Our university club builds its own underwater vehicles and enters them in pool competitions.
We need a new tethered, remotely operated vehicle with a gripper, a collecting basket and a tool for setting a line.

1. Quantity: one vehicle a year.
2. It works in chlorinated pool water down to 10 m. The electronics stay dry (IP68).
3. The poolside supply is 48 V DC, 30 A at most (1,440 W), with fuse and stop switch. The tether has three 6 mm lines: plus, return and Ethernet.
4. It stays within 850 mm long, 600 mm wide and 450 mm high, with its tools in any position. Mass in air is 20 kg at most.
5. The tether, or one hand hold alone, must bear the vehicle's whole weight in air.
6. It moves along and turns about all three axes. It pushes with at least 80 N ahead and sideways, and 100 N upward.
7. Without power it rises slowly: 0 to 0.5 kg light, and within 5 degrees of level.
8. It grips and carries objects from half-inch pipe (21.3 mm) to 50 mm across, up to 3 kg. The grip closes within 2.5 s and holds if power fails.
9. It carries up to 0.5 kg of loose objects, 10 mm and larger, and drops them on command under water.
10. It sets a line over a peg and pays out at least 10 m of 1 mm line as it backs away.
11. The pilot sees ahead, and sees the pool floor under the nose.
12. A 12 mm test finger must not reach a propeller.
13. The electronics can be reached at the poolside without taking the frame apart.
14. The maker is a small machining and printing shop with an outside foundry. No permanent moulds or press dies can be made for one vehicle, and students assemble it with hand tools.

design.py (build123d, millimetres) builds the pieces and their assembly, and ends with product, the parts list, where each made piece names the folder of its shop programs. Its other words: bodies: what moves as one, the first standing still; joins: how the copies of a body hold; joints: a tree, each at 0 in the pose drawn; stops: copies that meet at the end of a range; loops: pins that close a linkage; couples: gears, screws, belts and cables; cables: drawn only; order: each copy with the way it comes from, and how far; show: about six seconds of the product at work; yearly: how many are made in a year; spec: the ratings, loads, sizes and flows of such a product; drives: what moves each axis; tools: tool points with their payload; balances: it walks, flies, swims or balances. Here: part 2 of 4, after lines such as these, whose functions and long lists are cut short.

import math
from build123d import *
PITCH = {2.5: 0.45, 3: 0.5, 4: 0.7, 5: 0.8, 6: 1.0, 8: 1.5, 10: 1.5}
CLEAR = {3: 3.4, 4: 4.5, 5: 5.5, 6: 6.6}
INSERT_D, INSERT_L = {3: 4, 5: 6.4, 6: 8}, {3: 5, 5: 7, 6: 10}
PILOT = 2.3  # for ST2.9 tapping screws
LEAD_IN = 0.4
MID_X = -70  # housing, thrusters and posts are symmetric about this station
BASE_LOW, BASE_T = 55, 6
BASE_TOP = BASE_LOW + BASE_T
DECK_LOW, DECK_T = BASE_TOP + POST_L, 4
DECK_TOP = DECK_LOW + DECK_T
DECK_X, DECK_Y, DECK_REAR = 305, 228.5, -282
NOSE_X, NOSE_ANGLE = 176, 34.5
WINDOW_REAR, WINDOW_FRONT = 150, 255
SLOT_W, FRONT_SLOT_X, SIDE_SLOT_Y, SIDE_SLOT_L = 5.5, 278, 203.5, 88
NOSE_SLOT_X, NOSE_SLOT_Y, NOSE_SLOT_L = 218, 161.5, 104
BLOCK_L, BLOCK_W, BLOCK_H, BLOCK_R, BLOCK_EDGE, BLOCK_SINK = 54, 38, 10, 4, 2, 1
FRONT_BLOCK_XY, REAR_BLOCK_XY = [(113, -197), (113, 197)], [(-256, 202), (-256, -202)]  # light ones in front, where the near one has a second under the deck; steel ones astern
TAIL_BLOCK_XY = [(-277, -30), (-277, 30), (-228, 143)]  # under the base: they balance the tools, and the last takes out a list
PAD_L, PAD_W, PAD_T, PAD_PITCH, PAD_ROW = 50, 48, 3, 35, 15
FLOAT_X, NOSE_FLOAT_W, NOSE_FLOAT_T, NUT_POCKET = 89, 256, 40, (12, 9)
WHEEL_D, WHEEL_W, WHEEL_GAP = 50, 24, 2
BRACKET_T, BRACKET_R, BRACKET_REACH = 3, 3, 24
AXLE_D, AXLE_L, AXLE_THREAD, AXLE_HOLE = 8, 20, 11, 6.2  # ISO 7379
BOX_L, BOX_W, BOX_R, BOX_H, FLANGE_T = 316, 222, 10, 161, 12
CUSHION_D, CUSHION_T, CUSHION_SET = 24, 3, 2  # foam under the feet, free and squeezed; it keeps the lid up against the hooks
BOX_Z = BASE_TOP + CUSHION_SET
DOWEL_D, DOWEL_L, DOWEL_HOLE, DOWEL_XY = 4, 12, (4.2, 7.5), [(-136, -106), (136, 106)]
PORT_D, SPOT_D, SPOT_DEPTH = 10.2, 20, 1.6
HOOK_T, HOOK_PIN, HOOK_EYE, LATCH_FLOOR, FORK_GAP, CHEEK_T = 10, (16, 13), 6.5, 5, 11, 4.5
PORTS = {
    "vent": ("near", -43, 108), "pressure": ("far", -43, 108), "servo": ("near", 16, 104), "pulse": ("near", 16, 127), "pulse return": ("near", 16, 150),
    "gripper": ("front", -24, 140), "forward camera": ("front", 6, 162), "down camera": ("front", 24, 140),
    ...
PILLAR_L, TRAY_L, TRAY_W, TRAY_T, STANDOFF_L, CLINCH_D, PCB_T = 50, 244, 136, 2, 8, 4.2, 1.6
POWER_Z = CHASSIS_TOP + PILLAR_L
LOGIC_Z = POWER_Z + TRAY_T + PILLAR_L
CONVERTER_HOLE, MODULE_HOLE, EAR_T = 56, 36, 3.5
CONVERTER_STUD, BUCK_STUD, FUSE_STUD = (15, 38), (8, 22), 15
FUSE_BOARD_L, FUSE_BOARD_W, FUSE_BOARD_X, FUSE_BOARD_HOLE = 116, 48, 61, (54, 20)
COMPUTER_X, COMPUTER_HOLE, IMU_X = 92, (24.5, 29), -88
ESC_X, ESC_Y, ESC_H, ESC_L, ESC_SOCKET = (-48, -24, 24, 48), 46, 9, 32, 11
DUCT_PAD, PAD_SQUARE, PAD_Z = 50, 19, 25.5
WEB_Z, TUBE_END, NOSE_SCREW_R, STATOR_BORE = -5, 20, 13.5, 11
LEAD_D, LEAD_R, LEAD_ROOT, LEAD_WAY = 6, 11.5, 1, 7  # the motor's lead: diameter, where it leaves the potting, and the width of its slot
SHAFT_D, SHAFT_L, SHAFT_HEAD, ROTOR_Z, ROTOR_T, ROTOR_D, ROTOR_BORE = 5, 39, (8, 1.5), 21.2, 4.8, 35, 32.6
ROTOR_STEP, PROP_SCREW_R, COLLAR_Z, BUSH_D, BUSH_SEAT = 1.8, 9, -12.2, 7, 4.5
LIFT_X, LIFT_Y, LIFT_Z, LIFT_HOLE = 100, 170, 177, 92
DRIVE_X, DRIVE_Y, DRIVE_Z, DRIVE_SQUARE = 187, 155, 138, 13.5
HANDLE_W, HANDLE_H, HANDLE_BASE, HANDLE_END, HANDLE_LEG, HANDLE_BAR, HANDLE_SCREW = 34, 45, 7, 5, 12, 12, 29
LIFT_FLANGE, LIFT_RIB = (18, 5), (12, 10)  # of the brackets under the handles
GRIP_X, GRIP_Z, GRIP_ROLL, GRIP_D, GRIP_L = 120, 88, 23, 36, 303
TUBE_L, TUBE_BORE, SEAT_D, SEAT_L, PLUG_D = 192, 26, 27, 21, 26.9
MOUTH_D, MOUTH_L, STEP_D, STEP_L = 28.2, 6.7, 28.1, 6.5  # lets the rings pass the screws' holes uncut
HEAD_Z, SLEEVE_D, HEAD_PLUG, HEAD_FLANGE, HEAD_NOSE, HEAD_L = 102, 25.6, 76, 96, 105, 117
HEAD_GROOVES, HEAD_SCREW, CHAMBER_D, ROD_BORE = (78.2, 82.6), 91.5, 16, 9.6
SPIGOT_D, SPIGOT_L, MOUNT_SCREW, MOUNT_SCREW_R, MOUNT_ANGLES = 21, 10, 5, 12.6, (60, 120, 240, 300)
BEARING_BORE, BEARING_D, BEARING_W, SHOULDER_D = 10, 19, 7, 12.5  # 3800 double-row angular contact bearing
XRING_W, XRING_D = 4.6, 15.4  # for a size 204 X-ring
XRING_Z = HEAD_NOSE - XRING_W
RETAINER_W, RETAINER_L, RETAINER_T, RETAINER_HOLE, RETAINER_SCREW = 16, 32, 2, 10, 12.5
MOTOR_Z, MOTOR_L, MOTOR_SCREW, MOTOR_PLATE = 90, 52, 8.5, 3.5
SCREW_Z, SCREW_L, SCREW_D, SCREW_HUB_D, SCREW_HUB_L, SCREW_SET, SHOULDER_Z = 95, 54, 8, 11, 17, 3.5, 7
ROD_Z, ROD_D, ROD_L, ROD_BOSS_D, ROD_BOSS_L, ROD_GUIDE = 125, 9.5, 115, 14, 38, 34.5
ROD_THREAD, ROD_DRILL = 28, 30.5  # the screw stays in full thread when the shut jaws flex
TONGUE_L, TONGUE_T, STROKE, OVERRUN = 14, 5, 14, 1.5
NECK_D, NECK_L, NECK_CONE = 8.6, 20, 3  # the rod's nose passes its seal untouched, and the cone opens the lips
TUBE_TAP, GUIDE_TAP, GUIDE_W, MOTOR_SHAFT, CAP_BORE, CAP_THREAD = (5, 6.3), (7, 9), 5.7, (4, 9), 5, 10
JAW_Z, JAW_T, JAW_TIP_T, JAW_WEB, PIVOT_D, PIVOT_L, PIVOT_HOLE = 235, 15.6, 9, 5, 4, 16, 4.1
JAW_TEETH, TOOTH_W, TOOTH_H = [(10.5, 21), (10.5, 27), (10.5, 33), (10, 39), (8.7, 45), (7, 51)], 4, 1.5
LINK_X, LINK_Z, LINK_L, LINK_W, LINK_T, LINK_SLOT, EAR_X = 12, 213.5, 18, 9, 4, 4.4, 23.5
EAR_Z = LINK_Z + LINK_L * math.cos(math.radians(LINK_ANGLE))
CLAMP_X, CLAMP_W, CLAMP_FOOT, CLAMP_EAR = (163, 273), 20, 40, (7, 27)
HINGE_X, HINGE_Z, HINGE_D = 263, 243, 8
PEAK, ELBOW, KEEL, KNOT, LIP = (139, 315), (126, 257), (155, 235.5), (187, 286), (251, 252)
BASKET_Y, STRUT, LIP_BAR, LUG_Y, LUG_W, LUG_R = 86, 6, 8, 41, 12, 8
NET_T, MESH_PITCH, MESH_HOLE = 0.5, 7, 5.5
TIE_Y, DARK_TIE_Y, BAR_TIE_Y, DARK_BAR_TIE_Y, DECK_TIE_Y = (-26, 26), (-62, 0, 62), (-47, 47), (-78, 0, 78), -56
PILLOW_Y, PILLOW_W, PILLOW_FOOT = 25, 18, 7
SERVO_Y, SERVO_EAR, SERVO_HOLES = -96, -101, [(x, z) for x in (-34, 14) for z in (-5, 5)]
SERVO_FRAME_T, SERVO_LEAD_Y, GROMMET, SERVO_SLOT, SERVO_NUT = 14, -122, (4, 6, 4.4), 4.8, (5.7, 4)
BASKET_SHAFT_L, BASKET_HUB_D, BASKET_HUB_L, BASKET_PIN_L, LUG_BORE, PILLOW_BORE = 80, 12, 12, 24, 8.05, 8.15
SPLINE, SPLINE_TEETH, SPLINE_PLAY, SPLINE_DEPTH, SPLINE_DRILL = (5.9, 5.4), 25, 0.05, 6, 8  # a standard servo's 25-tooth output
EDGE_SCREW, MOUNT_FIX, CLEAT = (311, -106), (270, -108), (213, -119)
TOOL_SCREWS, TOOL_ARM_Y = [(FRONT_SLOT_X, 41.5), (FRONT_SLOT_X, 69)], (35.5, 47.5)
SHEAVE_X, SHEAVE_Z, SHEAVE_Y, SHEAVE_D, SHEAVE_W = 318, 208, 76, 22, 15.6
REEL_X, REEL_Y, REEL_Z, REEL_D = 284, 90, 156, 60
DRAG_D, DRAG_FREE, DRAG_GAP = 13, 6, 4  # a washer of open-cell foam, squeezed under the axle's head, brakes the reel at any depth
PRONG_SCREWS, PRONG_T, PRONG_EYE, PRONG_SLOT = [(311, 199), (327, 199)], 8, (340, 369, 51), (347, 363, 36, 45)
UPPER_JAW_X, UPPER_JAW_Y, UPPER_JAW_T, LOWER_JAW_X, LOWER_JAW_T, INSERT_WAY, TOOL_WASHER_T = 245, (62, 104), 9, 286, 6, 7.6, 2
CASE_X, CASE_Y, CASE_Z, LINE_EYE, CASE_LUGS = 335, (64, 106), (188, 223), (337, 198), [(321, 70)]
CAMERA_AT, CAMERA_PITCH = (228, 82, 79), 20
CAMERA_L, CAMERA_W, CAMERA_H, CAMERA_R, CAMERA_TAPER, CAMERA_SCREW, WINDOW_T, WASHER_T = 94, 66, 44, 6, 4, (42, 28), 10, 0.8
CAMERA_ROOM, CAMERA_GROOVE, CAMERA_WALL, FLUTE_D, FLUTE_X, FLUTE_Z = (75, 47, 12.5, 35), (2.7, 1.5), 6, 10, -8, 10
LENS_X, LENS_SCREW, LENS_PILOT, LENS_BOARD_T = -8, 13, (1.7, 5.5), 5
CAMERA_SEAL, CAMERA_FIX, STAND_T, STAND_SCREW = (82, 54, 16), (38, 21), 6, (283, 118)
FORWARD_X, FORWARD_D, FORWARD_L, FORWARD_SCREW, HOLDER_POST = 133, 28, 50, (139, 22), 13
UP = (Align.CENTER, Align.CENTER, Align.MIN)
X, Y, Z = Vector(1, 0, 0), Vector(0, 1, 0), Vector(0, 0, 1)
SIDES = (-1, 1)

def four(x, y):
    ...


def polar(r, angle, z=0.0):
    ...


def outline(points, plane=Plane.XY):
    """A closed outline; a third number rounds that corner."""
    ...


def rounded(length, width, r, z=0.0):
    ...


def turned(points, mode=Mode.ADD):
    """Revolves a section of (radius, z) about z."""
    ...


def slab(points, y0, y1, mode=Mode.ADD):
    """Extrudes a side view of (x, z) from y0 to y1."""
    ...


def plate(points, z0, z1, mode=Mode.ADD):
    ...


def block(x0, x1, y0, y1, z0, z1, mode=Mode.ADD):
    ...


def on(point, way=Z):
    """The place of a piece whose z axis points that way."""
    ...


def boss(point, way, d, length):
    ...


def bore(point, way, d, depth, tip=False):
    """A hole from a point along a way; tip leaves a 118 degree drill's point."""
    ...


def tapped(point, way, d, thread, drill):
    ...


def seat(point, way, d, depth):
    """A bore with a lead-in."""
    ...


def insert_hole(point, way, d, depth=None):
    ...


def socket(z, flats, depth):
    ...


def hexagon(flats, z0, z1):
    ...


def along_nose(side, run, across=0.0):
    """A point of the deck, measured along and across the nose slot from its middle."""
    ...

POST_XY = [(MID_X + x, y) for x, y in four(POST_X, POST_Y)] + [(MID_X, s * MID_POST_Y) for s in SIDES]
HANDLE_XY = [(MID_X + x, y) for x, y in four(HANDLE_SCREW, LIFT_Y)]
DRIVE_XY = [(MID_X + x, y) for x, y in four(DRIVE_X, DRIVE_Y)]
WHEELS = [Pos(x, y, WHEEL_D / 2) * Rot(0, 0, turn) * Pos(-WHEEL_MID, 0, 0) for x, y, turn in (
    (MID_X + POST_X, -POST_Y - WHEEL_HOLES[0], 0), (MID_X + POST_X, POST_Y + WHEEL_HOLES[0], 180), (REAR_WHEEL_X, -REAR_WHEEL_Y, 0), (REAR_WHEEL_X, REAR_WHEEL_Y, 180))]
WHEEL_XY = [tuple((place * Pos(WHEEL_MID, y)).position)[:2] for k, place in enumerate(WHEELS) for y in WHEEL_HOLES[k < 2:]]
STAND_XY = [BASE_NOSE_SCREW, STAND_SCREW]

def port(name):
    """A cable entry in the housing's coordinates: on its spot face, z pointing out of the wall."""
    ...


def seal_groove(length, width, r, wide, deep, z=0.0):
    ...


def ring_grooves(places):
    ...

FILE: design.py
GUIDE_L, GUIDE_Z = STROKE + OVERRUN, ROD_Z + ROD_GUIDE + (STROKE - OVERRUN) / 2 - HEAD_Z
FORK_W = RETAINER_W + 0.4


def make_gripper_head():
    """Front plug with the open gland of the rod's seal, and a sleeve that holds the bearing and guides the rod."""
    sleeve, plug, step, out, gap = SLEEVE_D / 2, PLUG_D / 2, STEP_D / 2, GRIP_D / 2, FORK_W / 2
    with BuildPart() as part:
        turned([(SPIGOT_D / 2, LEAD_IN), (SPIGOT_D / 2 + LEAD_IN, 0), (sleeve - 0.5, 0), (sleeve, 0.5), (sleeve, HEAD_PLUG), (plug, HEAD_PLUG + 0.65), (plug, HEAD_FLANGE - STEP_L - 0.6),
                (step, HEAD_FLANGE - STEP_L), (step, HEAD_FLANGE), (out, HEAD_FLANGE), (out, HEAD_L - 1), (out - 1, HEAD_L),
                (gap, HEAD_L), (gap, HEAD_NOSE), (XRING_D / 2, HEAD_NOSE - 1), (XRING_D / 2, XRING_Z), (ROD_BORE / 2, XRING_Z), (ROD_BORE / 2, HEAD_PLUG),
                (CHAMBER_D / 2, HEAD_PLUG), (CHAMBER_D / 2, SPIGOT_L + BEARING_W), (BEARING_D / 2, SPIGOT_L + BEARING_W), (BEARING_D / 2, SPIGOT_L + LEAD_IN), (BEARING_D / 2 + LEAD_IN, SPIGOT_L), (SPIGOT_D / 2, SPIGOT_L)])
        ring_grooves(HEAD_GROOVES)
        block(-out, out, -LINK_SLOT / 2, LINK_SLOT / 2, HEAD_NOSE + 1, HEAD_L, Mode.SUBTRACT)
        block(-gap, gap, -out, out, HEAD_NOSE, HEAD_L, Mode.SUBTRACT)
        for s in SIDES:
            block(-out, out, s * JAW_T / 2, s * out, HEAD_NOSE, HEAD_L, Mode.SUBTRACT)
            bore((s * LINK_X, -out, LINK_Z - HEAD_Z), Y, PIVOT_D, GRIP_D)
            tapped((s * step, 0, HEAD_SCREW), -s * X, 3, *TUBE_TAP)
            tapped((0, s * RETAINER_SCREW, HEAD_NOSE), -Z, 3, *TUBE_TAP)
        for angle in MOUNT_ANGLES:
            bore(polar(sleeve, angle, MOUNT_SCREW), -polar(1, angle), 3, 4)
        with BuildSketch(Plane.XZ.offset(-sleeve)):
            with Locations((0, GUIDE_Z)):
                SlotCenterToCenter(GUIDE_L, GUIDE_W, rotation=90)  # its front end stops the rod; the jaws meet before its rear end does
        extrude(amount=7, mode=Mode.SUBTRACT)
    return part.part


def make_seal_retainer():
    """Shuts the gland of the rod's seal, between the head's lugs"""
    with BuildPart() as part:
        with BuildSketch():
            SlotOverall(RETAINER_L, RETAINER_W, rotation=90)
            Circle(RETAINER_HOLE / 2, mode=Mode.SUBTRACT)
            with GridLocations(0, 2 * RETAINER_SCREW, 1, 2):
                Circle(CLEAR[3] / 2, mode=Mode.SUBTRACT)
        extrude(amount=RETAINER_T)
    return part.part


def make_push_rod():
    """Its rear end is the lead screw's nut."""
    rod, hub, neck = ROD_D / 2, ROD_BOSS_D / 2, NECK_D / 2
    with BuildPart() as part:
        turned([(0, 0), (hub - 0.5, 0), (hub, 0.5), (hub, ROD_BOSS_L), (rod, ROD_BOSS_L), (rod, ROD_L - NECK_L - NECK_CONE), (neck, ROD_L - NECK_L), (neck, ROD_L - 1), (neck - 1, ROD_L), (0, ROD_L)])
        bore((0, 0, 0), Z, SCREW_D - PITCH[SCREW_D], ROD_DRILL)  # flat-bottomed, to leave a wall before the guide screw
        bore((0, 0, 0), Z, SCREW_D, ROD_THREAD)
        tapped((0, hub, ROD_GUIDE), -Y, 3, *GUIDE_TAP)
        for s in SIDES:
            block(-rod, rod, s * TONGUE_T / 2, s * rod, ROD_L - TONGUE_L, ROD_L, Mode.SUBTRACT)
        bore((0, -rod, JAW_Z - ROD_Z), Y, PIVOT_D, ROD_D)
    return part.part


CLIP_Z, CLIP_W, CLIP_D = SCREW_HUB_L + BEARING_W, 0.95, 7
RELIEF_D, THREAD_FROM = 6, CLIP_Z + 6


def make_lead_screw():
    hub, shoulder, journal, r = SCREW_HUB_D / 2, SHOULDER_D / 2, BEARING_BORE / 2, SCREW_D / 2
    with BuildPart() as part:
        turned([(0, 0), (hub, 0), (hub, SHOULDER_Z), (shoulder, SHOULDER_Z), (shoulder, SCREW_HUB_L), (journal, SCREW_HUB_L), (journal, CLIP_Z), (CLIP_D / 2, CLIP_Z), (CLIP_D / 2, CLIP_Z + CLIP_W),
                (journal, CLIP_Z + CLIP_W), (journal, THREAD_FROM - 3.4), (journal - LEAD_IN, THREAD_FROM - 3), (RELIEF_D / 2, THREAD_FROM - 3), (RELIEF_D / 2, THREAD_FROM), (r, THREAD_FROM),
                (r, SCREW_L - 1), (r - 1, SCREW_L), (0, SCREW_L)])
        bore((0, 0, 0), Z, *MOTOR_SHAFT, tip=True)  # the gear motor's 4 mm shaft
        bore((0, hub, SCREW_SET), -Y, 3, hub)
    return part.part


def make_motor_mount():
    flange, r, room = HEAD_Z - MOTOR_Z, SPIGOT_D / 2 - 0.15, SHOULDER_D / 2 + 0.4
    with BuildPart() as part:
        turned([(3.6, 0), (SLEEVE_D / 2, 0), (SLEEVE_D / 2, flange), (r, flange), (r, flange + SPIGOT_L - 0.5), (r - 0.5, flange + SPIGOT_L), (room, flange + SPIGOT_L), (room, MOTOR_PLATE), (3.6, MOTOR_PLATE)])
        for s in SIDES:
            bore((s * MOTOR_SCREW, 0, 0), Z, CLEAR[3], MOTOR_PLATE)
            block(0, s * SLEEVE_D, -3.1, 3.1, MOTOR_PLATE, flange + SPIGOT_L, Mode.SUBTRACT)
        for angle in MOUNT_ANGLES:
            bore(polar(r, angle, flange + MOUNT_SCREW), -polar(1, angle), 3.2, r - MOUNT_SCREW_R + 5)
        bore((0, 0, SCREW_Z + SCREW_SET - MOTOR_Z), Y, 4, SLEEVE_D)
    return part.part


JAW_HOLES = [(0, 0), (EAR_X, EAR_Z - JAW_Z)]


def make_jaw():
    """About its pivot on the rod; the other jaw is the same piece turned over."""
    half, tip, ear = JAW_T / 2, GRIP_L - JAW_Z, JAW_HOLES[1]
    with BuildPart() as part:
        slab([(6, 0), (20, -13.5, 4), (29.5, -13.5, 5), (29.5, 4, 6), (24, 36, 10), (5.5, tip, 2), (0, tip), (0, tip - 3), (7, 51, 15), (10.5, 37, 15), (10.5, 15, 8), (2, 6)], -half, half)
        for x, z in JAW_TEETH:  # shut, they leave 18 between them, and bite a half-inch pipe
            slab([(x + 2, z - TOOTH_W / 2), (x + 2, z + TOOTH_W / 2), (x, z + TOOTH_W / 2), (x - TOOTH_H, z + 0.3), (x - TOOTH_H, z - 0.3), (x, z - TOOTH_W / 2)], -half, half)
        bore((0, -half, 0), Y, 14.8, half + TONGUE_T / 2 + 0.2)
        boss((0, TONGUE_T / 2 + 0.2, 0), Y, 14, half - TONGUE_T / 2 - 0.2)
        bore((ear[0], -LINK_T / 2 - 0.3, ear[1]), Y, 18, LINK_T + 0.6)
        for x, z in JAW_HOLES:
            bore((x, -half, z), Y, PIVOT_HOLE, JAW_T)
        for s in SIDES:
            slab([(15, 14, 1.5), (24.5, 9, 1.5), (20.5, 33, 4), (15, 44, 0.8)], *sorted((s * half, s * JAW_WEB / 2)), Mode.SUBTRACT)
            extrude(outline([(s * half, 8), (s * half, tip), (s * JAW_TIP_T / 2, tip)], Plane.YZ), 30, dir=X, mode=Mode.SUBTRACT)
    return part.part


def make_jaw_link():
    with BuildPart() as part:
        with BuildSketch():
            SlotCenterToCenter(LINK_L, LINK_W)
            with GridLocations(LINK_L, 0, 2, 1):
                Circle(PIVOT_D / 2, mode=Mode.SUBTRACT)
        extrude(amount=LINK_T)
    return part.part


def make_gripper_clamp():
    """A slit ring on two feet, about the gripper's axis, which is x."""
    low, (ear, pinch), side = BASE_TOP - GRIP_Z, CLAMP_EAR, Plane.YZ.offset(-CLAMP_W / 2)
    with BuildPart() as part:
        half = [(CLAMP_FOOT + 8, low), (CLAMP_FOOT + 8, low + 5), (CLAMP_FOOT - 7, low + 5, 2), (20, -5), (ear, 10), (ear, pinch + 5, 2)]
        extrude(outline(half + [(-p[0], *p[1:]) for p in reversed(half)], side), CLAMP_W, dir=X)
        boss((-CLAMP_W / 2, 0, 0), X, GRIP_D + 9, CLAMP_W)
        seat((CLAMP_W / 2, 0, 0), -X, GRIP_D, CLAMP_W)
        block(-CLAMP_W, CLAMP_W, -1, 1, 0, pinch + 5, Mode.SUBTRACT)
        bore((0, -ear, pinch), Y, CLEAR[4], 2 * ear)
        for s in SIDES:
            bore((0, s * CLAMP_FOOT, low), Z, CLEAR[5], 5)
    return part.part


# ---------------------------------------------------------------- basket: its pieces stand about the hinge's axis, which is y
def from_hinge(p):
    return Vector(p[0] - HINGE_X, p[1] - HINGE_Z)


def strut(a, b, width):
    """A round-ended bar between two nodes, in the sketch at hand."""
    with Locations((a + b) / 2):
        SlotCenterToCenter((b - a).length, width, rotation=math.degrees(math.atan2((b - a).Y, (b - a).X)))


NET_NODES = [from_hinge(p) for p in (PEAK, ELBOW, KEEL, LIP)]
NET_WAYS = [(b - a).normalized() for a, b in zip(NET_NODES, NET_NODES[1:])]
LIP_ANGLE = math.degrees(math.atan2(NET_WAYS[2].Y, NET_WAYS[2].X))
LIP_PLACE = Pos(NET_NODES[3].X, 0, NET_NODES[3].Y) * Rot(0, -LIP_ANGLE, 0)
NET_HALF = BASKET_Y + STRUT / 2
BAR_D, BAR_PLACE = STRUT - 0.5, Pos(from_hinge(KNOT).X, 0, from_hinge(KNOT).Y + 1)


def make_basket_frame():
    peak, elbow, keel, lip = NET_NODES
    knot = from_hinge(KNOT)
    with BuildPart() as part:
        for s in SIDES:
            with BuildSketch(Plane.XZ.offset(s * BASKET_Y)):
                for a, b in ((peak, lip), (peak, elbow), (elbow, keel), (keel, knot)):
                    strut(a, b, STRUT)
            extrude(amount=STRUT / 2, both=True)
        boss(BAR_PLACE.position + Y * (1 - NET_HALF), Y, BAR_D, 2 * NET_HALF - 2)
        with Locations(LIP_PLACE):
            block(-LIP_BAR / 2, LIP_BAR / 2, -NET_HALF, NET_HALF, -STRUT / 2, LIP_BAR - STRUT / 2)
        for s in SIDES:
            y0, y1 = s * LUG_Y - LUG_W / 2, s * LUG_Y + LUG_W / 2
            boss((0, y0, 0), Y, 2 * LUG_R, LUG_W)
            slab([(lip.X + 2, lip.Y), (lip.X + 5, lip.Y - 2), (-6, 0), (5, 6), (-3, lip.Y + 5, 4), (lip.X + 2, lip.Y + 5)], y0, y1)
            seat((0, s * (LUG_Y + LUG_W / 2), 0), -s * Y, LUG_BORE, LUG_W)
            bore((0, s * LUG_Y, -LUG_R), Z, 3.2, 2 * LUG_R)
            bore((0, s * LUG_Y, LUG_R - 1), Z, 6.2, 10)
    return part.part


def mesh_holes(inside, x0, x1, y0, y1):
    """Centres of the hexagonal meshes in a rectangle, as far as they lie inside the hem."""
    rise, r = MESH_PITCH * math.sqrt(3) / 2, MESH_HOLE / math.sqrt(3)
    columns, rows = int((x1 - x0 - 2 * r) / rise) + 1, int((y1 - y0 - MESH_HOLE) / MESH_PITCH) + 1
    x, y = (x0 + x1 - (columns - 1) * rise) / 2, (y0 + y1 - (rows - 1) * MESH_PITCH) / 2
    centres = [(x + i * rise, y + (k + i % 2 / 2) * MESH_PITCH) for i in range(columns) for k in range(rows - i % 2)]
    return [c for c in centres if inside(c)]


def meshed(face, centres):
    corners = [polar(MESH_HOLE / math.sqrt(3), a) for a in range(0, 360, 60)]
    return Face(face.outer_wire(), [*face.inner_wires(), *(Wire.make_polygon([Vector(*c) + p for p in corners]) for c in centres)])


def net_panel(k):
    """One of the three flat runs of the net's back, from x = 0; the last has a hem with slots for the ties."""
    length = (NET_NODES[k + 1] - NET_NODES[k]).length + (k == 2) * LIP_BAR / 2
    hem = LIP_BAR + 3 if k == 2 else 0
    with BuildSketch() as panel:
        Rectangle(length, 2 * NET_HALF, align=(Align.MIN, Align.CENTER))
        if hem:
            with Locations(*[(length - LIP_BAR - 0.9, y) for y in TIE_Y + DARK_TIE_Y]):
                Rectangle(2, 5, mode=Mode.SUBTRACT)
    return meshed(panel.face(), mesh_holes(bool, 1.5 * (k == 0) + 0.3, length - hem - 0.3, 2 - NET_HALF, NET_HALF - 2))


def make_back_net():
    with BuildPart() as part:
        for k, (node, way) in enumerate(zip(NET_NODES, NET_WAYS)):
            out, node = Vector(way.Y, 0, -way.X), Vector(node.X, 0, node.Y)
            run = Plane(node + out * STRUT / 2, x_dir=(way.X, 0, way.Y), z_dir=out)
            extrude(run * net_panel(k), NET_T, dir=out, clean=False)
            if k:
                section = Plane(node + out * (STRUT + NET_T) / 2, x_dir=Y, z_dir=run.x_dir) * Face.make_rect(2 * NET_HALF, NET_T)
                revolve(section, Axis(node, Y), NET_WAYS[k - 1].get_angle(way), clean=False)
    return part.part


def make_end_net():  # meshes as in the back
    with BuildSketch() as panel:
        Polygon(*NET_NODES, align=None)
        offset(amount=STRUT / 2)
    edges = list(zip(NET_NODES, NET_NODES[1:] + NET_NODES[:1]))
    inside = lambda c: all((b - a).normalized().cross(Vector(*c) - a).Z > 1.8 for a, b in edges)
    box = panel.sketch.bounding_box()
    with BuildPart() as part:
        extrude(meshed(panel.face(), mesh_holes(inside, box.min.X, box.max.X, box.min.Y, box.max.Y)), NET_T, dir=Z)
    return part.part


def make_pillow_block():
    low, half, edge = DECK_TOP - HINGE_Z, PILLOW_W / 2, WINDOW_FRONT - HINGE_X - 0.2
    with BuildPart() as part:
        plate([(edge, -half), (24, -half), (28, -4), (28, 4), (24, half), (edge, half)], low, low + PILLOW_FOOT)
        slab([(edge - 4, low - DECK_T), (edge, low - DECK_T), (edge, low), (7, low), (7, -4), (-8, -4), (edge - 4, low + 4)], -half, half)
        boss((0, -half, 0), Y, 17, PILLOW_W)
        for s in SIDES:
            seat((0, s * half, 0), -s * Y, PILLOW_BORE, half)
        bore((FRONT_SLOT_X - HINGE_X, 0, low), Z, CLEAR[5], PILLOW_FOOT)
    return part.part


HINGE_RUN = HINGE_D - 0.05
SHAFT_CROSS, PIN_CROSS = -LUG_Y - SERVO_Y - 1, LUG_W / 2


def spline(play=0.0):
    return [tuple(polar((SPLINE[k % 2] + play) / 2, 180 * k / SPLINE_TEETH))[:2] for k in range(2 * SPLINE_TEETH)]


def make_basket_shaft():
    r, hub = HINGE_RUN / 2, BASKET_HUB_D / 2
    with BuildPart() as part:
        turned([(0, 0), (hub, 0), (hub, BASKET_HUB_L), (r, BASKET_HUB_L), (r, BASKET_SHAFT_L - 0.5), (r - 0.5, BASKET_SHAFT_L), (0, BASKET_SHAFT_L)])
        bore((0, 0, 0), Z, SPLINE[1], SPLINE_DRILL, tip=True)
        plate(spline(SPLINE_PLAY), 0, SPLINE_DEPTH, Mode.SUBTRACT)
        bore((r, 0, SHAFT_CROSS), -X, 3, HINGE_D)
    return part.part


def make_basket_pin():
    r = HINGE_RUN / 2
    with BuildPart() as part:
        turned([(0, 0), (r, 0), (r, BASKET_PIN_L - 0.5), (r - 0.5, BASKET_PIN_L), (0, BASKET_PIN_L)])
        bore((r, 0, PIN_CROSS), -X, 3, HINGE_D)
    return part.part


def make_servo_mount():
    """A frame round the servo, slit at the rear to pass its lead, a foot toward the deck's edge and a post to tie the lead to; z = 0 on the deck."""
    axis, back, (flats, deep) = HINGE_Z - DECK_TOP, SERVO_EAR - SERVO_FRAME_T, SERVO_NUT
    with BuildPart() as part:
        slab([(HINGE_X - 40, 0), (HINGE_X + 20, 0), (HINGE_X + 20, 32, 2), (HINGE_X - 40, 32, 2)], back, SERVO_EAR)
        plate([(HINGE_X + 15, -122), (EDGE_SCREW[0] + 7, -122, 8), (EDGE_SCREW[0] + 7, -96, 8), (HINGE_X + 19, -96)], 0, 4)
        block(CLEAT[0] - 8, CLEAT[0] + 7, CLEAT[1] - 7, CLEAT[1] + 8, 0, 18)
        block(CLEAT[0], HINGE_X - 36, CLEAT[1] - 7, CLEAT[1] + 8, 0, 8)
        block(HINGE_X - 30.3, HINGE_X + 10.3, back, SERVO_EAR, axis - 10.3, axis + 10.3, Mode.SUBTRACT)  # standard 40 x 20 servo
        block(HINGE_X - 40, HINGE_X, back, SERVO_EAR, axis - SERVO_SLOT / 2, axis + SERVO_SLOT / 2, Mode.SUBTRACT)
        for x, z in SERVO_HOLES:
            bore((HINGE_X + x, SERVO_EAR, axis + z), -Y, 3.2, SERVO_FRAME_T)
            out = math.copysign(flats / math.sqrt(3), x)  # the nut's pocket, open toward the servo
            pocket = [(-2 * out, -flats / 2), (out / 2, -flats / 2), (out, 0), (out / 2, flats / 2), (-2 * out, flats / 2)]
            slab([(HINGE_X + x + u, axis + z + v) for u, v in pocket], back, back + deep, Mode.SUBTRACT)
        bore((*EDGE_SCREW, 0), Z, CLEAR[5], 4)
        insert_hole((*MOUNT_FIX, 0), Z, 5, 8)
        insert_hole((*CLEAT, 18), -Z, 5, 10)
    return part.part


def make_edge_clamp():
    """A strap whose heel bears up against the servo mount's foot and whose toe presses under the deck; z = 0 there."""
    x, y = EDGE_SCREW
    with BuildPart() as part:
        plate([(x - 24, y - 14, 4), (x + 7, y - 14, 8), (x + 7, y + 10, 8), (x - 24, y + 10, 4)], -12, DECK_T)
        block(x - 30, DECK_X + 0.5, y - 20, y + 20, 0, DECK_T, Mode.SUBTRACT)
        block(DECK_X, x + 4, y - 20, y + 20, DECK_T - 0.6, DECK_T, Mode.SUBTRACT)
        bore((x, y, -12), Z, CLEAR[5], 12 + DECK_T)
    return part.part


# ---------------------------------------------------------------- line tool and cameras
def make_tool_bracket():
    """Clips over the deck's front edge; it stands in the vehicle's coordinates."""
    top, low, edge, (near, arm), (y0, y1), (z0, z1) = DECK_TOP, DECK_LOW - 0.4, DECK_X + 0.3, TOOL_ARM_Y, CASE_Y, CASE_Z
    under, (eye_x, eye_z) = DECK_LOW - LOWER_JAW_T, LINE_EYE
    with BuildPart() as part:
        # jaw on the deck, and the sheave's case with its window for the line
        slab([(UPPER_JAW_X, top), (edge, top), (edge, z1 - 3), (edge + 17, z1 - 3), (edge + 17, z1), (edge + 8, top + UPPER_JAW_T, 2), (UPPER_JAW_X, top + UPPER_JAW_T)], *UPPER_JAW_Y)
        block(edge, CASE_X, y0, y1, z0, z1)
        block(edge + 1, CASE_X - 4, y0, y1 - 6, z0 + 4, z1 - 3, Mode.SUBTRACT)
        block(edge - 1, edge + 1, y0, y1 - 6, z0 + 8, z1 - 8, Mode.SUBTRACT)
        block(CASE_X - 5, CASE_X, y0 + 6, y0 + 13, SHEAVE_Z - 7, SHEAVE_Z + 5, Mode.SUBTRACT)
        for x, y in CASE_LUGS:  # a raised lug where jaw and case meet
            extrude(Pos(x, y) * rounded(12, 6, 2.5, z1), 5)
        boss((edge - 6, UPPER_JAW_Y[1], top + 7), Y, 14, 5)
        boss((eye_x - 1, y1, eye_z), Y, 13, 5)
        bore((eye_x + 1, y1, eye_z), Y, 4.5, 5)
        boss((SHEAVE_X, SHEAVE_Y, SHEAVE_Z), Y, 10, y1 - 5 - SHEAVE_Y)
        insert_hole((SHEAVE_X, SHEAVE_Y, SHEAVE_Z), Y, 3, 8)
        # arm for the prong, and the jaw under the deck
        slab([(272, top), (edge, top), (edge, low), (LOWER_JAW_X, low), (LOWER_JAW_X, under), (304, 200), (304, 193), (338, 193), (338, 204), (312, top + 5, 3), (272, top + 5)], near, arm)
        block(LOWER_JAW_X, edge + 1, near, y1, under, low)
        block(REEL_X - 14, LOWER_JAW_X + 4, UPPER_JAW_Y[0] - 1, y1, under, low)
        bore((SHEAVE_X, near, SHEAVE_Z), Y, 8, arm - near)  # the way to the sheave's screw
        for x, z in PRONG_SCREWS:
            bore((x, near, z), Y, PILOT, 10)
        # ribbed hanger for the reel
        extrude(outline([(REEL_Y - 12, low - 1), (REEL_Y + 12, low - 1), (REEL_Y + 9, REEL_Z - 9, 7), (REEL_Y - 9, REEL_Z - 9, 7)], Plane.YZ.offset(REEL_X)), 5, dir=-X)
        slab([(REEL_X - 12, low - 1), (REEL_X - 4, low - 1), (REEL_X - 4, REEL_Z + 12)], REEL_Y - 2, REEL_Y + 2)
        boss((REEL_X, REEL_Y, REEL_Z), -X, 15, 13)
        insert_hole((REEL_X, REEL_Y, REEL_Z), -X, 6, 13)
        bore((*TOOL_SCREWS[0], top), Z, CLEAR[5], 5)
        bore((*TOOL_SCREWS[1], low), -Z, INSERT_WAY, LOWER_JAW_T)  # the insert goes in through it
        insert_hole((*TOOL_SCREWS[1], top), Z, 5, 8)
    return part.part


def make_prong():
    far, ((x0, z), (x1, _)), (root, tip, side) = TOOL_ARM_Y[0], PRONG_SCREWS, PRONG_EYE
    near = far - PRONG_T
    with BuildPart() as part:
        boss((x0, near, z), Y, 14, PRONG_T)
        slab([(x0, z - 5.5), (x1 + 6, z - 5.5), (tip - 12, z - 2.5), (tip - 12, z + 2.5), (x1 + 6, z + 5.5), (x0, z + 5.5)], near, far)
        plate([(root, near), (tip, near, 1), (tip, side, 1), (root, side, 1)], z - 2.5, z + 2.5)
        block(*PRONG_SLOT, z - 2.5, z + 2.5, Mode.SUBTRACT)
        for x, _ in PRONG_SCREWS:
            bore((x, near, z), Y, 3.1, PRONG_T)
    return part.part


def make_reel():
    r, end = REEL_D / 2, AXLE_L - 0.4
    with BuildPart() as part:
        turned([(AXLE_D / 2 + 0.15, 0), (7, 0), (7, 1), (r, 1), (r, 4), (19, 4), (19, end - 3), (r, end - 3), (r, end + 2, 1), (r - 4, end + 2), (r - 4, end), (AXLE_D / 2 + 0.15, end)])
        bore((0, 0, AXLE_L - DRAG_GAP), Z, DRAG_D + 1.5, DRAG_GAP)
        with PolarLocations(12.5, 6):
            Cylinder(4, 2 * AXLE_L, mode=Mode.SUBTRACT)
        with PolarLocations(22.8, 12):
            Cylinder(2.3, 2 * AXLE_L, mode=Mode.SUBTRACT)
    return part.part


SHEAVE_GROOVE = (14, 6)  # diameter and width


def make_sheave():
    r, (d, w) = SHEAVE_D / 2, SHEAVE_GROOVE
    a, b = (SHEAVE_W - w) / 2, (SHEAVE_W + w) / 2
    with BuildPart() as part:
        turned([(PIVOT_D / 2, 0), (r, 0), (r, a), (d / 2, a), (d / 2, b), (r, b), (r, SHEAVE_W - 1), (r - 1, SHEAVE_W), (PIVOT_D / 2, SHEAVE_W)])
    return part.part


CAMERA = Pos(*CAMERA_AT) * Rot(0, -CAMERA_PITCH, 0)
CAMERA_PORT = (CAMERA_ROOM[0] / 2 + CAMERA_WALL, 0, CAMERA_H / 2)
CAMERA_SLOPE = math.tan(math.radians(CAMERA_TAPER))
CAMERA_TOP = [(s * CAMERA_FIX[0], s * CAMERA_FIX[1]) for s in SIDES]
LENS_XY = [(LENS_X + s * LENS_SCREW, 0) for s in SIDES]


def flute(side, z):
    """The axis of the flute in a side wall, at that height."""
    return Vector(FLUTE_X, side * (CAMERA_W / 2 + FLUTE_D / 4 - z * CAMERA_SLOPE), z)


def make_camera_box():
    """Solid acetal with cut sealing faces, open downward at z = 0."""
    *room, ceiling = CAMERA_ROOM
    with BuildPart() as part:
        extrude(rounded(CAMERA_L, CAMERA_W, CAMERA_R), CAMERA_H, taper=CAMERA_TAPER)
        extrude(rounded(*room), ceiling, mode=Mode.SUBTRACT)
        seal_groove(*CAMERA_SEAL, *CAMERA_GROOVE)
        for x, y in four(*CAMERA_SCREW):
            bore((x, y, 0), Z, INSERT_D[3], INSERT_L[3] + 1.5, tip=True)
        for x, y in CAMERA_TOP:
            bore((x, y, CAMERA_H), -Z, INSERT_D[3], INSERT_L[3] + 1.5, tip=True)
        for x, y in LENS_XY:
            bore((x, y, ceiling), Z, *LENS_PILOT, tip=True)
        for s in SIDES:
            with Locations(on(flute(s, FLUTE_Z), flute(s, CAMERA_H) - flute(s, 0))):
                with BuildSketch(Plane.XZ, mode=Mode.PRIVATE) as section:
                    SlotCenterPoint((0, CAMERA_H / 2), (0, 0), FLUTE_D)
                    split(bisect_by=Plane.YZ)
                add(revolve(section.sketch, Axis.Z, mode=Mode.PRIVATE), mode=Mode.SUBTRACT)
        bore(CAMERA_PORT, X, SPOT_D, 5)
        bore(CAMERA_PORT, -X, PORT_D, CAMERA_WALL + 1)
    return part.part


def make_camera_window():
    with BuildPart() as part:
        with BuildSketch():
            RectangleRounded(CAMERA_L, CAMERA_W, CAMERA_R)
            with Locations(*four(*CAMERA_SCREW)):
                Circle(CLEAR[3] / 2, mode=Mode.SUBTRACT)
        extrude(amount=WINDOW_T)
    return part.part


def make_camera_stand():
    """A frame on the camera box, and a leg to the base; it stands in the vehicle's coordinates."""
    top = Plane(CAMERA * Pos(0, 0, CAMERA_H))
    leg, corner = CAMERA_AT[1] + CAMERA_W / 2 + 1, lambda x, z: tuple(top.from_local_coords((x, 0, z)))[::2]
    with BuildPart() as part:
        extrude(outline([(-45, -31, 4), (45, -31, 4), (45, leg - CAMERA_AT[1] + 1), (-45, leg - CAMERA_AT[1] + 1)], top), STAND_T, dir=top.z_dir)
        extrude(outline([(-28, -19, 3), (33, -19, 3), (33, 20, 3), (-28, 20, 3)], top), STAND_T, dir=top.z_dir, mode=Mode.SUBTRACT)
        slab([corner(-45, 0), corner(-45, STAND_T), corner(45, STAND_T), corner(45, 0), (252, BASE_TOP + 5), (252, BASE_TOP), (212, BASE_TOP), (212, BASE_TOP + 5)], leg, leg + STAND_T)
        plate([(212, leg), (266, leg), (274, 108, 3), (292, 108, 5), (292, 126, 5), (264, 150, 6), (212, 150, 5)], BASE_TOP, BASE_TOP + 5)
        for x, y in STAND_XY:
            bore((x, y, BASE_TOP), Z, CLEAR[5], 5)
        for s in SIDES:
            bore(top.from_local_coords((s * CAMERA_FIX[0], s * CAMERA_FIX[1], 0)), top.z_dir, CLEAR[3], STAND_T)
    return part.part


FORWARD_Z = PORTS["forward camera"][2]


def make_camera_holder():
    """A slit ring for the forward camera, about its axis, which is x; its shelf holds the nose float up to the deck"""
    top, y = DECK_LOW - FORWARD_Z, FORWARD_SCREW[1]
    shelf = top - NOSE_FLOAT_T
    with BuildPart() as part:
        half = [(y + 10, shelf), (y + 10, shelf - 7, 2), (12, 8), (6, -10), (6, -27, 2)]
        extrude(outline(half + [(-p[0], *p[1:]) for p in reversed(half)], Plane.YZ.offset(-7)), 14, dir=X)
        for s in SIDES:
            boss((0, s * y, shelf), Z, HOLDER_POST, NOSE_FLOAT_T)
        boss((-7, 0, 0), X, FORWARD_D + 8, 14)
        seat((7, 0, 0), -X, FORWARD_D, 14)
        block(-7, 7, -1, 1, -28, 0, Mode.SUBTRACT)
        bore((0, -6, -22), Y, CLEAR[4], 12)
        for s in SIDES:
            insert_hole((0, s * y, top), -Z, 5, 9)
    return part.part


# ---------------------------------------------------------------- bought parts
def shank(d, length):
    lead = 0.12 * d
    return [(0, -length), (d / 2 - lead, -length), (d / 2, lead - length)]


def make_button_screw(d, length):
    head, high, key = {2.5: (4.7, 1.4, 1.5), 3: (5.7, 1.65, 2), 4: (7.6, 2.2, 2.5), 5: (9.5, 2.75, 3)}[d]
    with BuildPart() as part:
        turned(shank(d, length) + [(d / 2, 0), (head / 2, 0), (head / 2, 0.15 * high), (0.45 * head, 0.4 * high), (0.2 * head, high), (0, high)])
        socket(high, key, 0.6 * high)
    return part.part


def make_cap_screw(d, length):
    head, key = {3: (5.5, 2.5), 4: (7, 3), 5: (8.5, 4), 6: (10, 5)}[d]
    with BuildPart() as part:
        turned(shank(d, length) + [(d / 2, 0), (head / 2, 0), (head / 2, 0.9 * d), (0.45 * head, d), (0, d)])
        socket(d, key, 0.55 * d)
    return part.part


def make_sunk_screw(d, length):
    with BuildPart() as part:
        turned(shank(d, length) + [(d / 2, -0.62 * d), (1.12 * d, 0), (0, 0)])
        socket(0, {3: 2, 4: 2.5}[d], 0.44 * d)
    return part.part


def make_tapping_screw(length, sunk=False, d=2.9):
    r = d / 2
    with BuildPart() as part:
        head = [(r, -0.45 * d), (0.95 * d, 0), (0, 0)] if sunk else [(r, 0), (0.95 * d, 0), (0.95 * d, 0.48 * d), (0.62 * d, 0.83 * d), (0, 0.83 * d)]
        turned([(0, -length), (0.1 * d, -length), (r, 0.8 * d - length)] + head)
        socket(head[-1][1], 0.62 * d, 0.38 * d)
    return part.part


def make_set_screw(length):
    with BuildPart() as part:
        turned(shank(3, length) + [(1.5, 0), (0, 0)])
        socket(0, 1.5, 0.39 * length)
    return part.part


def make_shoulder_screw(d, length, thread, tail):
    """Its origin is on the shoulder, which bears on the work."""
    head, high, key = {4: (7, 3, 2), 8: (13, 5.5, 4)}[d]
    with BuildPart() as part:
        turned(shank(thread, tail) + [(thread / 2, 0), (d / 2 - 0.02, 0), (d / 2 - 0.02, length), (head / 2, length), (head / 2, length + high), (0, length + high)])
        socket(length + high, key, 0.6 * high)
    return part.part


def make_nut(d):
    flats, high, total = {3: (5.5, 2.4, 4), 4: (7, 3.2, 5), 5: (8, 4.7, 6.2), 6: (10, 5.2, 7), 10: (16, 5, 5)}[d]
    with BuildPart() as part:
        hexagon(flats, 0, high)
        if total > high:
            turned([(0, high), (0.47 * flats, high), (0.4 * flats, total), (0, total)])
        bore((0, 0, 0), Z, d, total)
    return part.part

def make_wing_nut():
    with BuildPart() as part:
        turned([(0, 0), (5.5, 0), (4.5, 7), (0, 7)])
        slab([(-4, 1), (4, 1), (12, 9, 2), (11, 15, 2.5), (3, 7), (-3, 7), (-11, 15, 2.5), (-12, 9, 2)], -1.5, 1.5)
        bore((0, 0, 0), Z, 5, 15)
    return part.part


def make_dowel():
    r = DOWEL_D / 2
    with BuildPart() as part:
        turned([(0, 0), (r - LEAD_IN, 0), (r, LEAD_IN), (r, DOWEL_L - LEAD_IN), (r - LEAD_IN, DOWEL_L), (0, DOWEL_L)])
    return part.part


EYE_THREAD, EYE_MID, EYE_BORE, EYE_BAR = 13, 18, 20, 8  # DIN 580


def make_eye_bolt():
    with BuildPart() as part:
        turned(shank(6, EYE_THREAD) + [(3, 0), (10, 0), (10, 2), (7, 6), (0, 6)])
        with Locations(Pos(0, 0, EYE_MID + 0.5) * Rot(90, 0, 0)):
            Torus((EYE_BORE + EYE_BAR) / 2, EYE_BAR / 2)
    return part.part


def make_sleeve(outer, inner, z0, z1):
    with BuildPart() as part:
        turned([(inner / 2, z0), (outer / 2, z0), (outer / 2, z1), (inner / 2, z1)])
    return part.part


def make_foot_pad():
    with BuildPart() as part:
        Cylinder(CUSHION_D / 2, CUSHION_T, align=UP)
    return part.part


def make_insert(d):
    """As it sits, its knurl melted into the wall."""
    return make_sleeve(INSERT_D[d], d, -INSERT_L[d], 0)


def make_o_ring(inner, cord):
    with BuildPart() as part:
        Torus((inner + cord) / 2, cord / 2)
    return part.part


def make_cord_ring(length, width, r, cord):
    """An O-ring as it lies in a face's groove."""
    with BuildPart() as part:
        with BuildSketch(Plane.XZ):
            with Locations((length / 2, 0)):
                Circle(cord / 2)
        sweep(path=rounded(length, width, r).wire())
    return part.part


def make_x_ring():
    inner, w, lobe = 9.12, 3.53, 0.75
    with BuildPart() as part:
        with BuildSketch(Plane.XZ):
            with Locations(((inner + w) / 2, w / 2)):
                Rectangle(w - 0.6, w - 0.6)
                with GridLocations(w - 2 * lobe, w - 2 * lobe, 2, 2):
                    Circle(lobe)
        revolve(axis=Axis.Z)
    return part.part


def make_bearing_outer_ring():
    """With its balls and its shields, which lie below the faces."""
    r, w, inner = BEARING_D / 2, BEARING_W, SHOULDER_D / 2 + 0.05
    with BuildPart() as part:
        turned([(inner, 0.4), (8, 0.4), (8, 0), (r, 0), (r, w), (8, w), (8, w - 0.4), (inner, w - 0.4)])
    return part.part


def make_e_clip():
    with BuildPart() as part:
        turned([(CLIP_D / 2, 0), (7, 0), (7, 0.9), (CLIP_D / 2, 0.9)])
        plate([(0, -2.9), (4, -2.9), (8, -4.5), (8, 4.5), (4, 2.9), (0, 2.9)], 0, 0.9, Mode.SUBTRACT)
    return part.part


ENTRY_L, ENTRY_THREAD = 20, 13


def make_penetrator(way=6.4):
    """M10 bulkhead fitting; without a way it is a plug or a sensor."""
    with BuildPart() as part:
        hexagon(16, 0, 6)
        turned([(0, -ENTRY_THREAD), (4.4, -ENTRY_THREAD), (5, 0.6 - ENTRY_THREAD), (5, 0), (5.5, 6), (5.5, 9), (7.5, 9), (7.5, ENTRY_L - 1), (6.5, ENTRY_L), (0, ENTRY_L)])
        turned([(5.3, 0), (7.4, 0), (7.4, 1.15), (5.3, 1.15)], Mode.SUBTRACT)
        if way:
            bore((0, 0, ENTRY_L), -Z, way, ENTRY_L + ENTRY_THREAD)
    return part.part


JACKET_SEAT, CORE_WAY = (4.5, 2.5), 3.2  # the seat's diameter and its floor


def make_small_penetrator():
    """M6 bulkhead fitting: the lead's jacket is potted in its head, and only the cores pass its shank"""
    with BuildPart() as part:
        hexagon(12, 0, 5)
        turned([(0, -8), (3, -8), (3, 0), (5, 5), (5, 12), (0, 12)])
        turned([(3.2, 0), (5.3, 0), (5.3, 1.15), (3.2, 1.15)], Mode.SUBTRACT)
        bore((0, 0, JACKET_SEAT[1]), Z, JACKET_SEAT[0], 12)
        bore((0, 0, 12), -Z, CORE_WAY, 20)
    return part.part


def make_ring_pin():
    """Detent pin along z, its head's face at z = 0; the ring stands out along +z, tipped a little toward -y."""
    grip = FORK_GAP + 2 * CHEEK_T
    with BuildPart() as part:
        turned([(0, -grip - 5), (1.8, -grip - 5), (2.5, -grip - 4), (2.5, 0), (3.5, 0), (3.5, 8, 1.5), (0, 8)])
        with Locations(*[(s * 1.8, 0, -grip - 1.1) for s in SIDES]):
            Sphere(1.3, rotation=(0, 90, 0))  # sprung balls
        with Locations(Pos(0, 0, 5) * Rot(8, 0, 0) * Pos(0, 0, 13) * Rot(90, 0, 0)):
            Torus(13, 0.9)
    return part.part


def make_wheel():
    r, end = WHEEL_D / 2, WHEEL_GAP + WHEEL_W
    with BuildPart() as part:
        turned([(AXLE_D / 2 + 0.05, 0.2), (7, 0.2), (7, WHEEL_GAP), (r, WHEEL_GAP, 3), (r, end, 2), (r - 5, end), (r - 6, end - 1), (7.5, end - 1), (7.5, AXLE_L - 0.2), (AXLE_D / 2 + 0.05, AXLE_L - 0.2)])
    return part.part


def make_stator():
    """Nine wound teeth, potted, with a boss where the lead leaves."""
    with BuildPart() as part:
        boss((0, 0, 6), Z, 15, 13)
        with PolarLocations(0, 9, 5):
            block(7, 13.7, -1.3, 1.3, 7, 19)
            block(8, 12.6, -2.8, 2.8, 5, 20.4)
        turned([(13, 7), (14, 7), (14, 19), (13, 19)])
        boss(polar(LEAD_R, 45, LEAD_ROOT), Z, LEAD_D + 1.4, 3.6)
        boss(polar(10.5, 45, 3), Z, 4, 3)
        bore((0, 0, 6), Z, STATOR_BORE, 15)
    return part.part


def make_magnet_ring():
    with BuildPart() as part:
        turned([(14.4, 6), (ROTOR_BORE / 2, 6), (ROTOR_BORE / 2, 20), (14.4, 20)])
        with PolarLocations(15.4, 12):
            Box(3, 1.2, 50, mode=Mode.SUBTRACT)
        turned([(ROTOR_BORE / 2 - 0.1, 5), (ROTOR_D / 2, 5), (ROTOR_D / 2, ROTOR_Z + ROTOR_STEP), (ROTOR_BORE / 2, ROTOR_Z + ROTOR_STEP), (ROTOR_BORE / 2, 20.5), (ROTOR_BORE / 2 - 0.1, 20.5)])
    return part.part


def make_flanged_bush():
    with BuildPart() as part:
        turned([(SHAFT_D / 2, -4), (3.2, -4), (BUSH_D / 2 + 0.02, -3.5), (BUSH_D / 2 + 0.02, 0), (5, 0), (5, 1), (SHAFT_D / 2, 1)])
    return part.part


def make_collar():
    with BuildPart() as part:
        turned([(SHAFT_D / 2, 0), (5, 0), (5, 6), (SHAFT_D / 2, 6)])
        bore((0, 0, 3), X, 3, 5)
    return part.part


def make_gearmotor():
    with BuildPart() as part:
        turned([(0, -MOTOR_L), (12.2, -MOTOR_L), (12.2, -21), (12.5, -21), (12.5, 0), (3.5, 0), (3.5, 2.5), (2.02, 2.5), (2.02, -5), (0, -5)])
        for s in SIDES:
            bore((s * MOTOR_SCREW, 0, 0), -Z, 3, 6)
            block(s * 8, s * 8.5, -1, 1, -MOTOR_L - 3, -MOTOR_L)
    return part.part


def make_gearmotor_shaft():
    with BuildPart() as part:
        boss((0, 0, -5), Z, 3.98, 17)
        block(-2, 2, 1.5, 2, 4, 12, Mode.SUBTRACT)
    return part.part


def make_gripper_driver():
    with BuildPart() as part:
        boss((0, 0, 0), -Z, 24, PCB_T)
        block(-8, -2, -3, 3, -PCB_T - 1.5, -PCB_T)
        block(2, 8, -4, 4, -PCB_T - 4, -PCB_T)
    return part.part


def make_servo():
    """Its output is on the y axis, the case's top at y = 0."""
    ear, lead, (out, wide, high) = SERVO_EAR - SERVO_Y, SERVO_LEAD_Y - SERVO_Y, GROMMET
    with BuildPart() as part:
        slab([(-30, -10, 2), (10, -10, 2), (10, 10, 2), (-30, 10, 2)], -34, 0)
        block(-37.5, 17.5, ear, ear + 2.5, -9, 9)
        block(-30 - out, -30, lead - wide / 2, lead + wide / 2, -high / 2, high / 2)
        for x, z in SERVO_HOLES:
            bore((x, ear, z), Y, 3.2, 2.5)
        bore((0, 0, 0), -Y, 6.05, 3)
        bore((0, -2.95, 0), -Y, 10.1, 3.1)
    return part.part


def make_servo_output():
    with BuildPart() as part:
        boss((0, 0, 0), -Z, 5.97, 3)
        boss((0, 0, -3), -Z, 10, 3)
        plate(spline(), 0, 5)
    return part.part


def make_tie(x0, x1, z0, z1, r=0.0):
    """Drawn tight round a bar of that section and corner radius, its head on top."""
    corners = [(x0, z0), (x1, z0), (x1, z1), (x0, z1)]
    middle, grown = (x0 + x1) / 2, [(x0 - 0.8, z0 - 0.8), (x1 + 0.8, z0 - 0.8), (x1 + 0.8, z1 + 0.8), (x0 - 0.8, z1 + 0.8)]
    with BuildPart() as part:
        slab([(*p, r + 0.8) for p in grown], -1.8, 1.8)
        block(middle - 2, middle + 3, -2.5, 2.5, z1 + 0.4, z1 + 4)
        slab([(*p, r) for p in corners] if r else corners, -3, 3, Mode.SUBTRACT)
    return part.part


def make_cable_tie():
    """Round the lip bar and the net's hem."""
    return make_tie(-LIP_BAR / 2, LIP_BAR / 2, -STRUT / 2 - NET_T, LIP_BAR - STRUT / 2)


def make_bar_tie():
    r = BAR_D / 2
    return make_tie(-r, r, -r, r, r - 0.05)


def make_deck_tie():
    """Round the strip between the deck's window and its front slot."""
    return make_tie(WINDOW_FRONT, FRONT_SLOT_X - SLOT_W / 2, -DECK_T, 0)


def make_power_module(width, length, high, hole, terminals):
    with BuildPart() as part:
        extrude(rounded(width, 2 * hole + 12, 3), EAR_T)
        extrude(rounded(width, length, 3, EAR_T), high - EAR_T)
        for x, y in terminals:
            boss((x, y, high), Z, 8, 4)
        for s in SIDES:
            bore((0, s * hole, 0), Z, CLEAR[4], EAR_T)
    return part.part


def make_fuse():
    return make_power_module(22, 56, 19, MODULE_HOLE, [(0, s * FUSE_STUD) for s in SIDES])


def make_pillar():
    with BuildPart() as part:
        hexagon(7, 0, PILLAR_L)
        turned(shank(4, 10) + [(2, 0), (0, 0)])
        bore((0, 0, PILLAR_L), -Z, 4, 10)
    return part.part


def make_speed_controller():
    """Its keyed three-pole socket for the motor faces +y."""
    half, side = ESC_L / 2, ESC_SOCKET / 2
    with BuildPart() as part:
        extrude(rounded(18, ESC_L, 2), ESC_H)
        boss((-5, -13, ESC_H), Y, 6, 12)
        extrude(outline([(-side, ESC_H), (side, ESC_H), (side, ESC_H + side), (2, ESC_H + 2 * side), (-side, ESC_H + 2 * side)], Plane.XZ.offset(-half)), 12, dir=-Y)
    return part.part


def make_computer():
    with BuildPart() as part:
        extrude(rounded(56, 85, 3), PCB_T)
        for x, y in four(*COMPUTER_HOLE):
            bore((x, y - 10, 0), Z, 2.7, PCB_T)
        for x, width, high in ((-18, 16, 13.5), (1, 13, 16), (19, 13, 16)):
            block(x - width / 2, x + width / 2, 25, 44.5, PCB_T, PCB_T + high)
        block(-27, -22, -35, 15, PCB_T, PCB_T + 8.5)
        block(-8, 7, -20, -5, PCB_T, PCB_T + 7)
        block(21, 29, -35, -26, PCB_T, PCB_T + 3.2)
    return part.part


def make_module(length, width, high):
    with BuildPart() as part:
        extrude(rounded(length, width, 1.5), high / 3)
        extrude(rounded(0.6 * length, 0.6 * width, 1, high / 3), 2 * high / 3)
    return part.part


def make_board_camera():
    with BuildPart() as part:
        extrude(rounded(32, 32, 2), -LENS_BOARD_T)
        turned([(0, -5), (8, -5), (8, -14), (7, -14), (7, -26), (0, -26)])
        for x, y in four(12, 12):
            boss((x, y, -5), -Z, 5, 7)  # red lamps
        for s in SIDES:
            bore((s * LENS_SCREW, 0, 0), -Z, 2.4, LENS_BOARD_T)
    return part.part


def make_forward_camera():
    r = FORWARD_D / 2
    with BuildPart() as part:
        turned([(0, -4), (4, -4), (4, 0), (r, 0, 2), (r, FORWARD_L, 1), (r - 3, FORWARD_L), (r - 3, FORWARD_L - 2), (0, FORWARD_L - 2)])
    return part.part


# ---------------------------------------------------------------- places
def way_of(place, local=Z):
    return (place * Pos(local)).position - place.position


def point_of(place, *local):
    return (place * Pos(*local)).position


def at_height(points, z, way=Z):
    return [on((x, y, z), way) for x, y in points]


def within(places, local):
    return [place * p for place in places for p in local]


def clocked(duct, toward):
    """The motor in its duct, turned by quarters until its cable points that way."""
    return max((duct * Rot(0, 0, a) for a in range(0, 360, 90)), key=lambda p: way_of(p, polar(1, 45)).dot(toward))


CORNERS = four(1, 1)
CORNER_NAMES = [("rear" if a < 0 else "front", "near" if b < 0 else "far") for a, b in CORNERS]
FLOWS = [Vector(a, -b, 0).normalized() for a, b in CORNERS]
DUCTS = [Pos(MID_X + a * LIFT_X, b * LIFT_Y, LIFT_Z) * Rot(0, 0, 90 + 90 * a) for a, b in CORNERS]
DUCTS += [Location(Plane(Vector(x, y, DRIVE_Z) - flow * PAD_Z, x_dir=Z, z_dir=flow)) for (x, y), flow in zip(DRIVE_XY, FLOWS)]
MOTORS = [clocked(duct, toward) for duct, toward in zip(DUCTS, [Vector(-a, b, 0) for a, b in CORNERS] + [Vector(-a, -b, -2) for a, b in CORNERS])]
THRUSTERS = [f"{end} {kind} {side}" for kind in ("lift", "drive") for end, side in CORNER_NAMES]
RIGHT_HANDED, LEFT_HANDED = (0, 3, 5, 6), (1, 2, 4, 7)
PAD_HOLES = [(y, PAD_Z + z) for y, z in four(PAD_SQUARE / 2, PAD_SQUARE / 2)]
HANGERS = [Location(Plane((x, y, DRIVE_Z + DUCT_PAD), x_dir=flow, z_dir=Z)) for (x, y), flow in zip(DRIVE_XY, FLOWS)]
HOUSING, INSIDE = Pos(MID_X, 0, BOX_Z), Pos(MID_X, 0, 0)
RIM = HOUSING * Pos(0, 0, BOX_H)
ENTRY = {name: HOUSING * port(name) for name in PORTS}
CAMERA_ENTRY = CAMERA * on(CAMERA_PORT, X)
ENTRIES = [*ENTRY.values(), CAMERA_ENTRY]
GRIPPER = Pos(GRIP_X, 0, GRIP_Z) * Rot(-GRIP_ROLL, 0, 0) * Location(Plane.YZ)
GRIP_HEAD = GRIPPER * Pos(0, 0, HEAD_Z)
PIVOTS = [(0, JAW_Z), (LINK_X, LINK_Z), (-LINK_X, LINK_Z), (EAR_X, EAR_Z), (-EAR_X, EAR_Z)]
HINGE = Pos(HINGE_X, 0, HINGE_Z)
SERVO = HINGE * Pos(0, SERVO_Y, 0)
SERVO_AXIS = SERVO * Location(Plane((0, 0, 0), x_dir=Z, z_dir=Y))
PAD = Pos(*along_nose(-1, 0), DECK_TOP) * Rot(0, 0, NOSE_ANGLE)
NOSE_SCREW_XY = [along_nose(s, NOSE_SLOT_L / 2) for s in SIDES]
PILLOW_XY = [(FRONT_SLOT_X, s * PILLOW_Y) for s in SIDES]
HOLDER, REEL = Pos(FORWARD_SCREW[0], 0, FORWARD_Z), on((REEL_X, REEL_Y, REEL_Z), X)
BOARD_Z, CONTROL_Z = POWER_Z + STANDOFF_L, LOGIC_Z + STANDOFF_L
FUSE_BOARDS = [INSIDE * Pos(s * FUSE_BOARD_X, 0, BOARD_Z) * Rot(0, 0, 90 - 90 * s) for s in SIDES]
ESC_XY = [(x, s * ESC_Y) for s in SIDES for x in ESC_X]
LEAK_XY, BLOCK_SCREW_Z = (-80, -85), DECK_TOP + BLOCK_H - BLOCK_SINK
STACKED_XY, SINGLE_XY = FRONT_BLOCK_XY[:1], FRONT_BLOCK_XY[1:] + REAR_BLOCK_XY


def inside(points, z, way=Z):
    return within([INSIDE], at_height(points, z, way))


AT = {
    # frame
    "Base plate": [Pos(0, 0, BASE_LOW)],
    "Deck": [Pos(0, 0, DECK_LOW)],
    "Post": at_height(POST_XY, BASE_TOP),
    "Deck screw": at_height(POST_XY, DECK_TOP),
    "Base screw": at_height(POST_XY[:2] + POST_XY[4:], BASE_LOW, -Z),
    "Foot screw": at_height(POST_XY[2:4], BASE_LOW - BRACKET_T, -Z),
    "Wheel bracket": WHEELS,
    "Bracket screw": at_height(WHEEL_XY, BASE_LOW - BRACKET_T, -Z),
    "Wheel": within(WHEELS, [on((0, 0, 0), X)]),
    "Axle": within(WHEELS, [on((0, 0, 0), X)]) + [REEL],
    "Axle nut": within(WHEELS, [on((-BRACKET_T, 0, 0), -X)]),
    "Handle": [Pos(MID_X, s * LIFT_Y, DECK_TOP) * Rot(0, 0, 90 + 90 * s) for s in SIDES],
    "Handle screw": at_height(HANDLE_XY, DECK_TOP + HANDLE_BASE - 3),
    "Handle nut": at_height(HANDLE_XY, DECK_LOW - LIFT_RIB[1], -Z),
    "Lift bracket": [Pos(MID_X, b * LIFT_Y, DECK_TOP) * Rot(0, 0, 90 - 90 * a) for a, b in CORNERS],
    "Trim block": at_height(REAR_BLOCK_XY, DECK_TOP) + [Pos(x, y, BASE_LOW) * Rot(180, 0, 0) for x, y in TAIL_BLOCK_XY],
    "Light trim block": at_height(FRONT_BLOCK_XY, DECK_TOP) + at_height(STACKED_XY, DECK_LOW - BLOCK_H),
    "Long trim screw": at_height(STACKED_XY, BLOCK_SCREW_Z),
    "Trim screw": at_height(SINGLE_XY, BLOCK_SCREW_Z),
    "Short trim screw": at_height(TAIL_BLOCK_XY, BASE_LOW - BLOCK_H + BLOCK_SINK, -Z),
    "Trim nut": at_height(STACKED_XY, DECK_LOW - BLOCK_H, -Z) + at_height(SINGLE_XY, DECK_LOW, -Z),
    "Mounting pad": [PAD],
    "Pad screw": within([PAD], at_height([(s * PAD_PITCH / 2, 0) for s in SIDES], PAD_T)),
    "Pad nut": within([PAD], at_height([(s * PAD_PITCH / 2, 0) for s in SIDES], -DECK_T, -Z)),
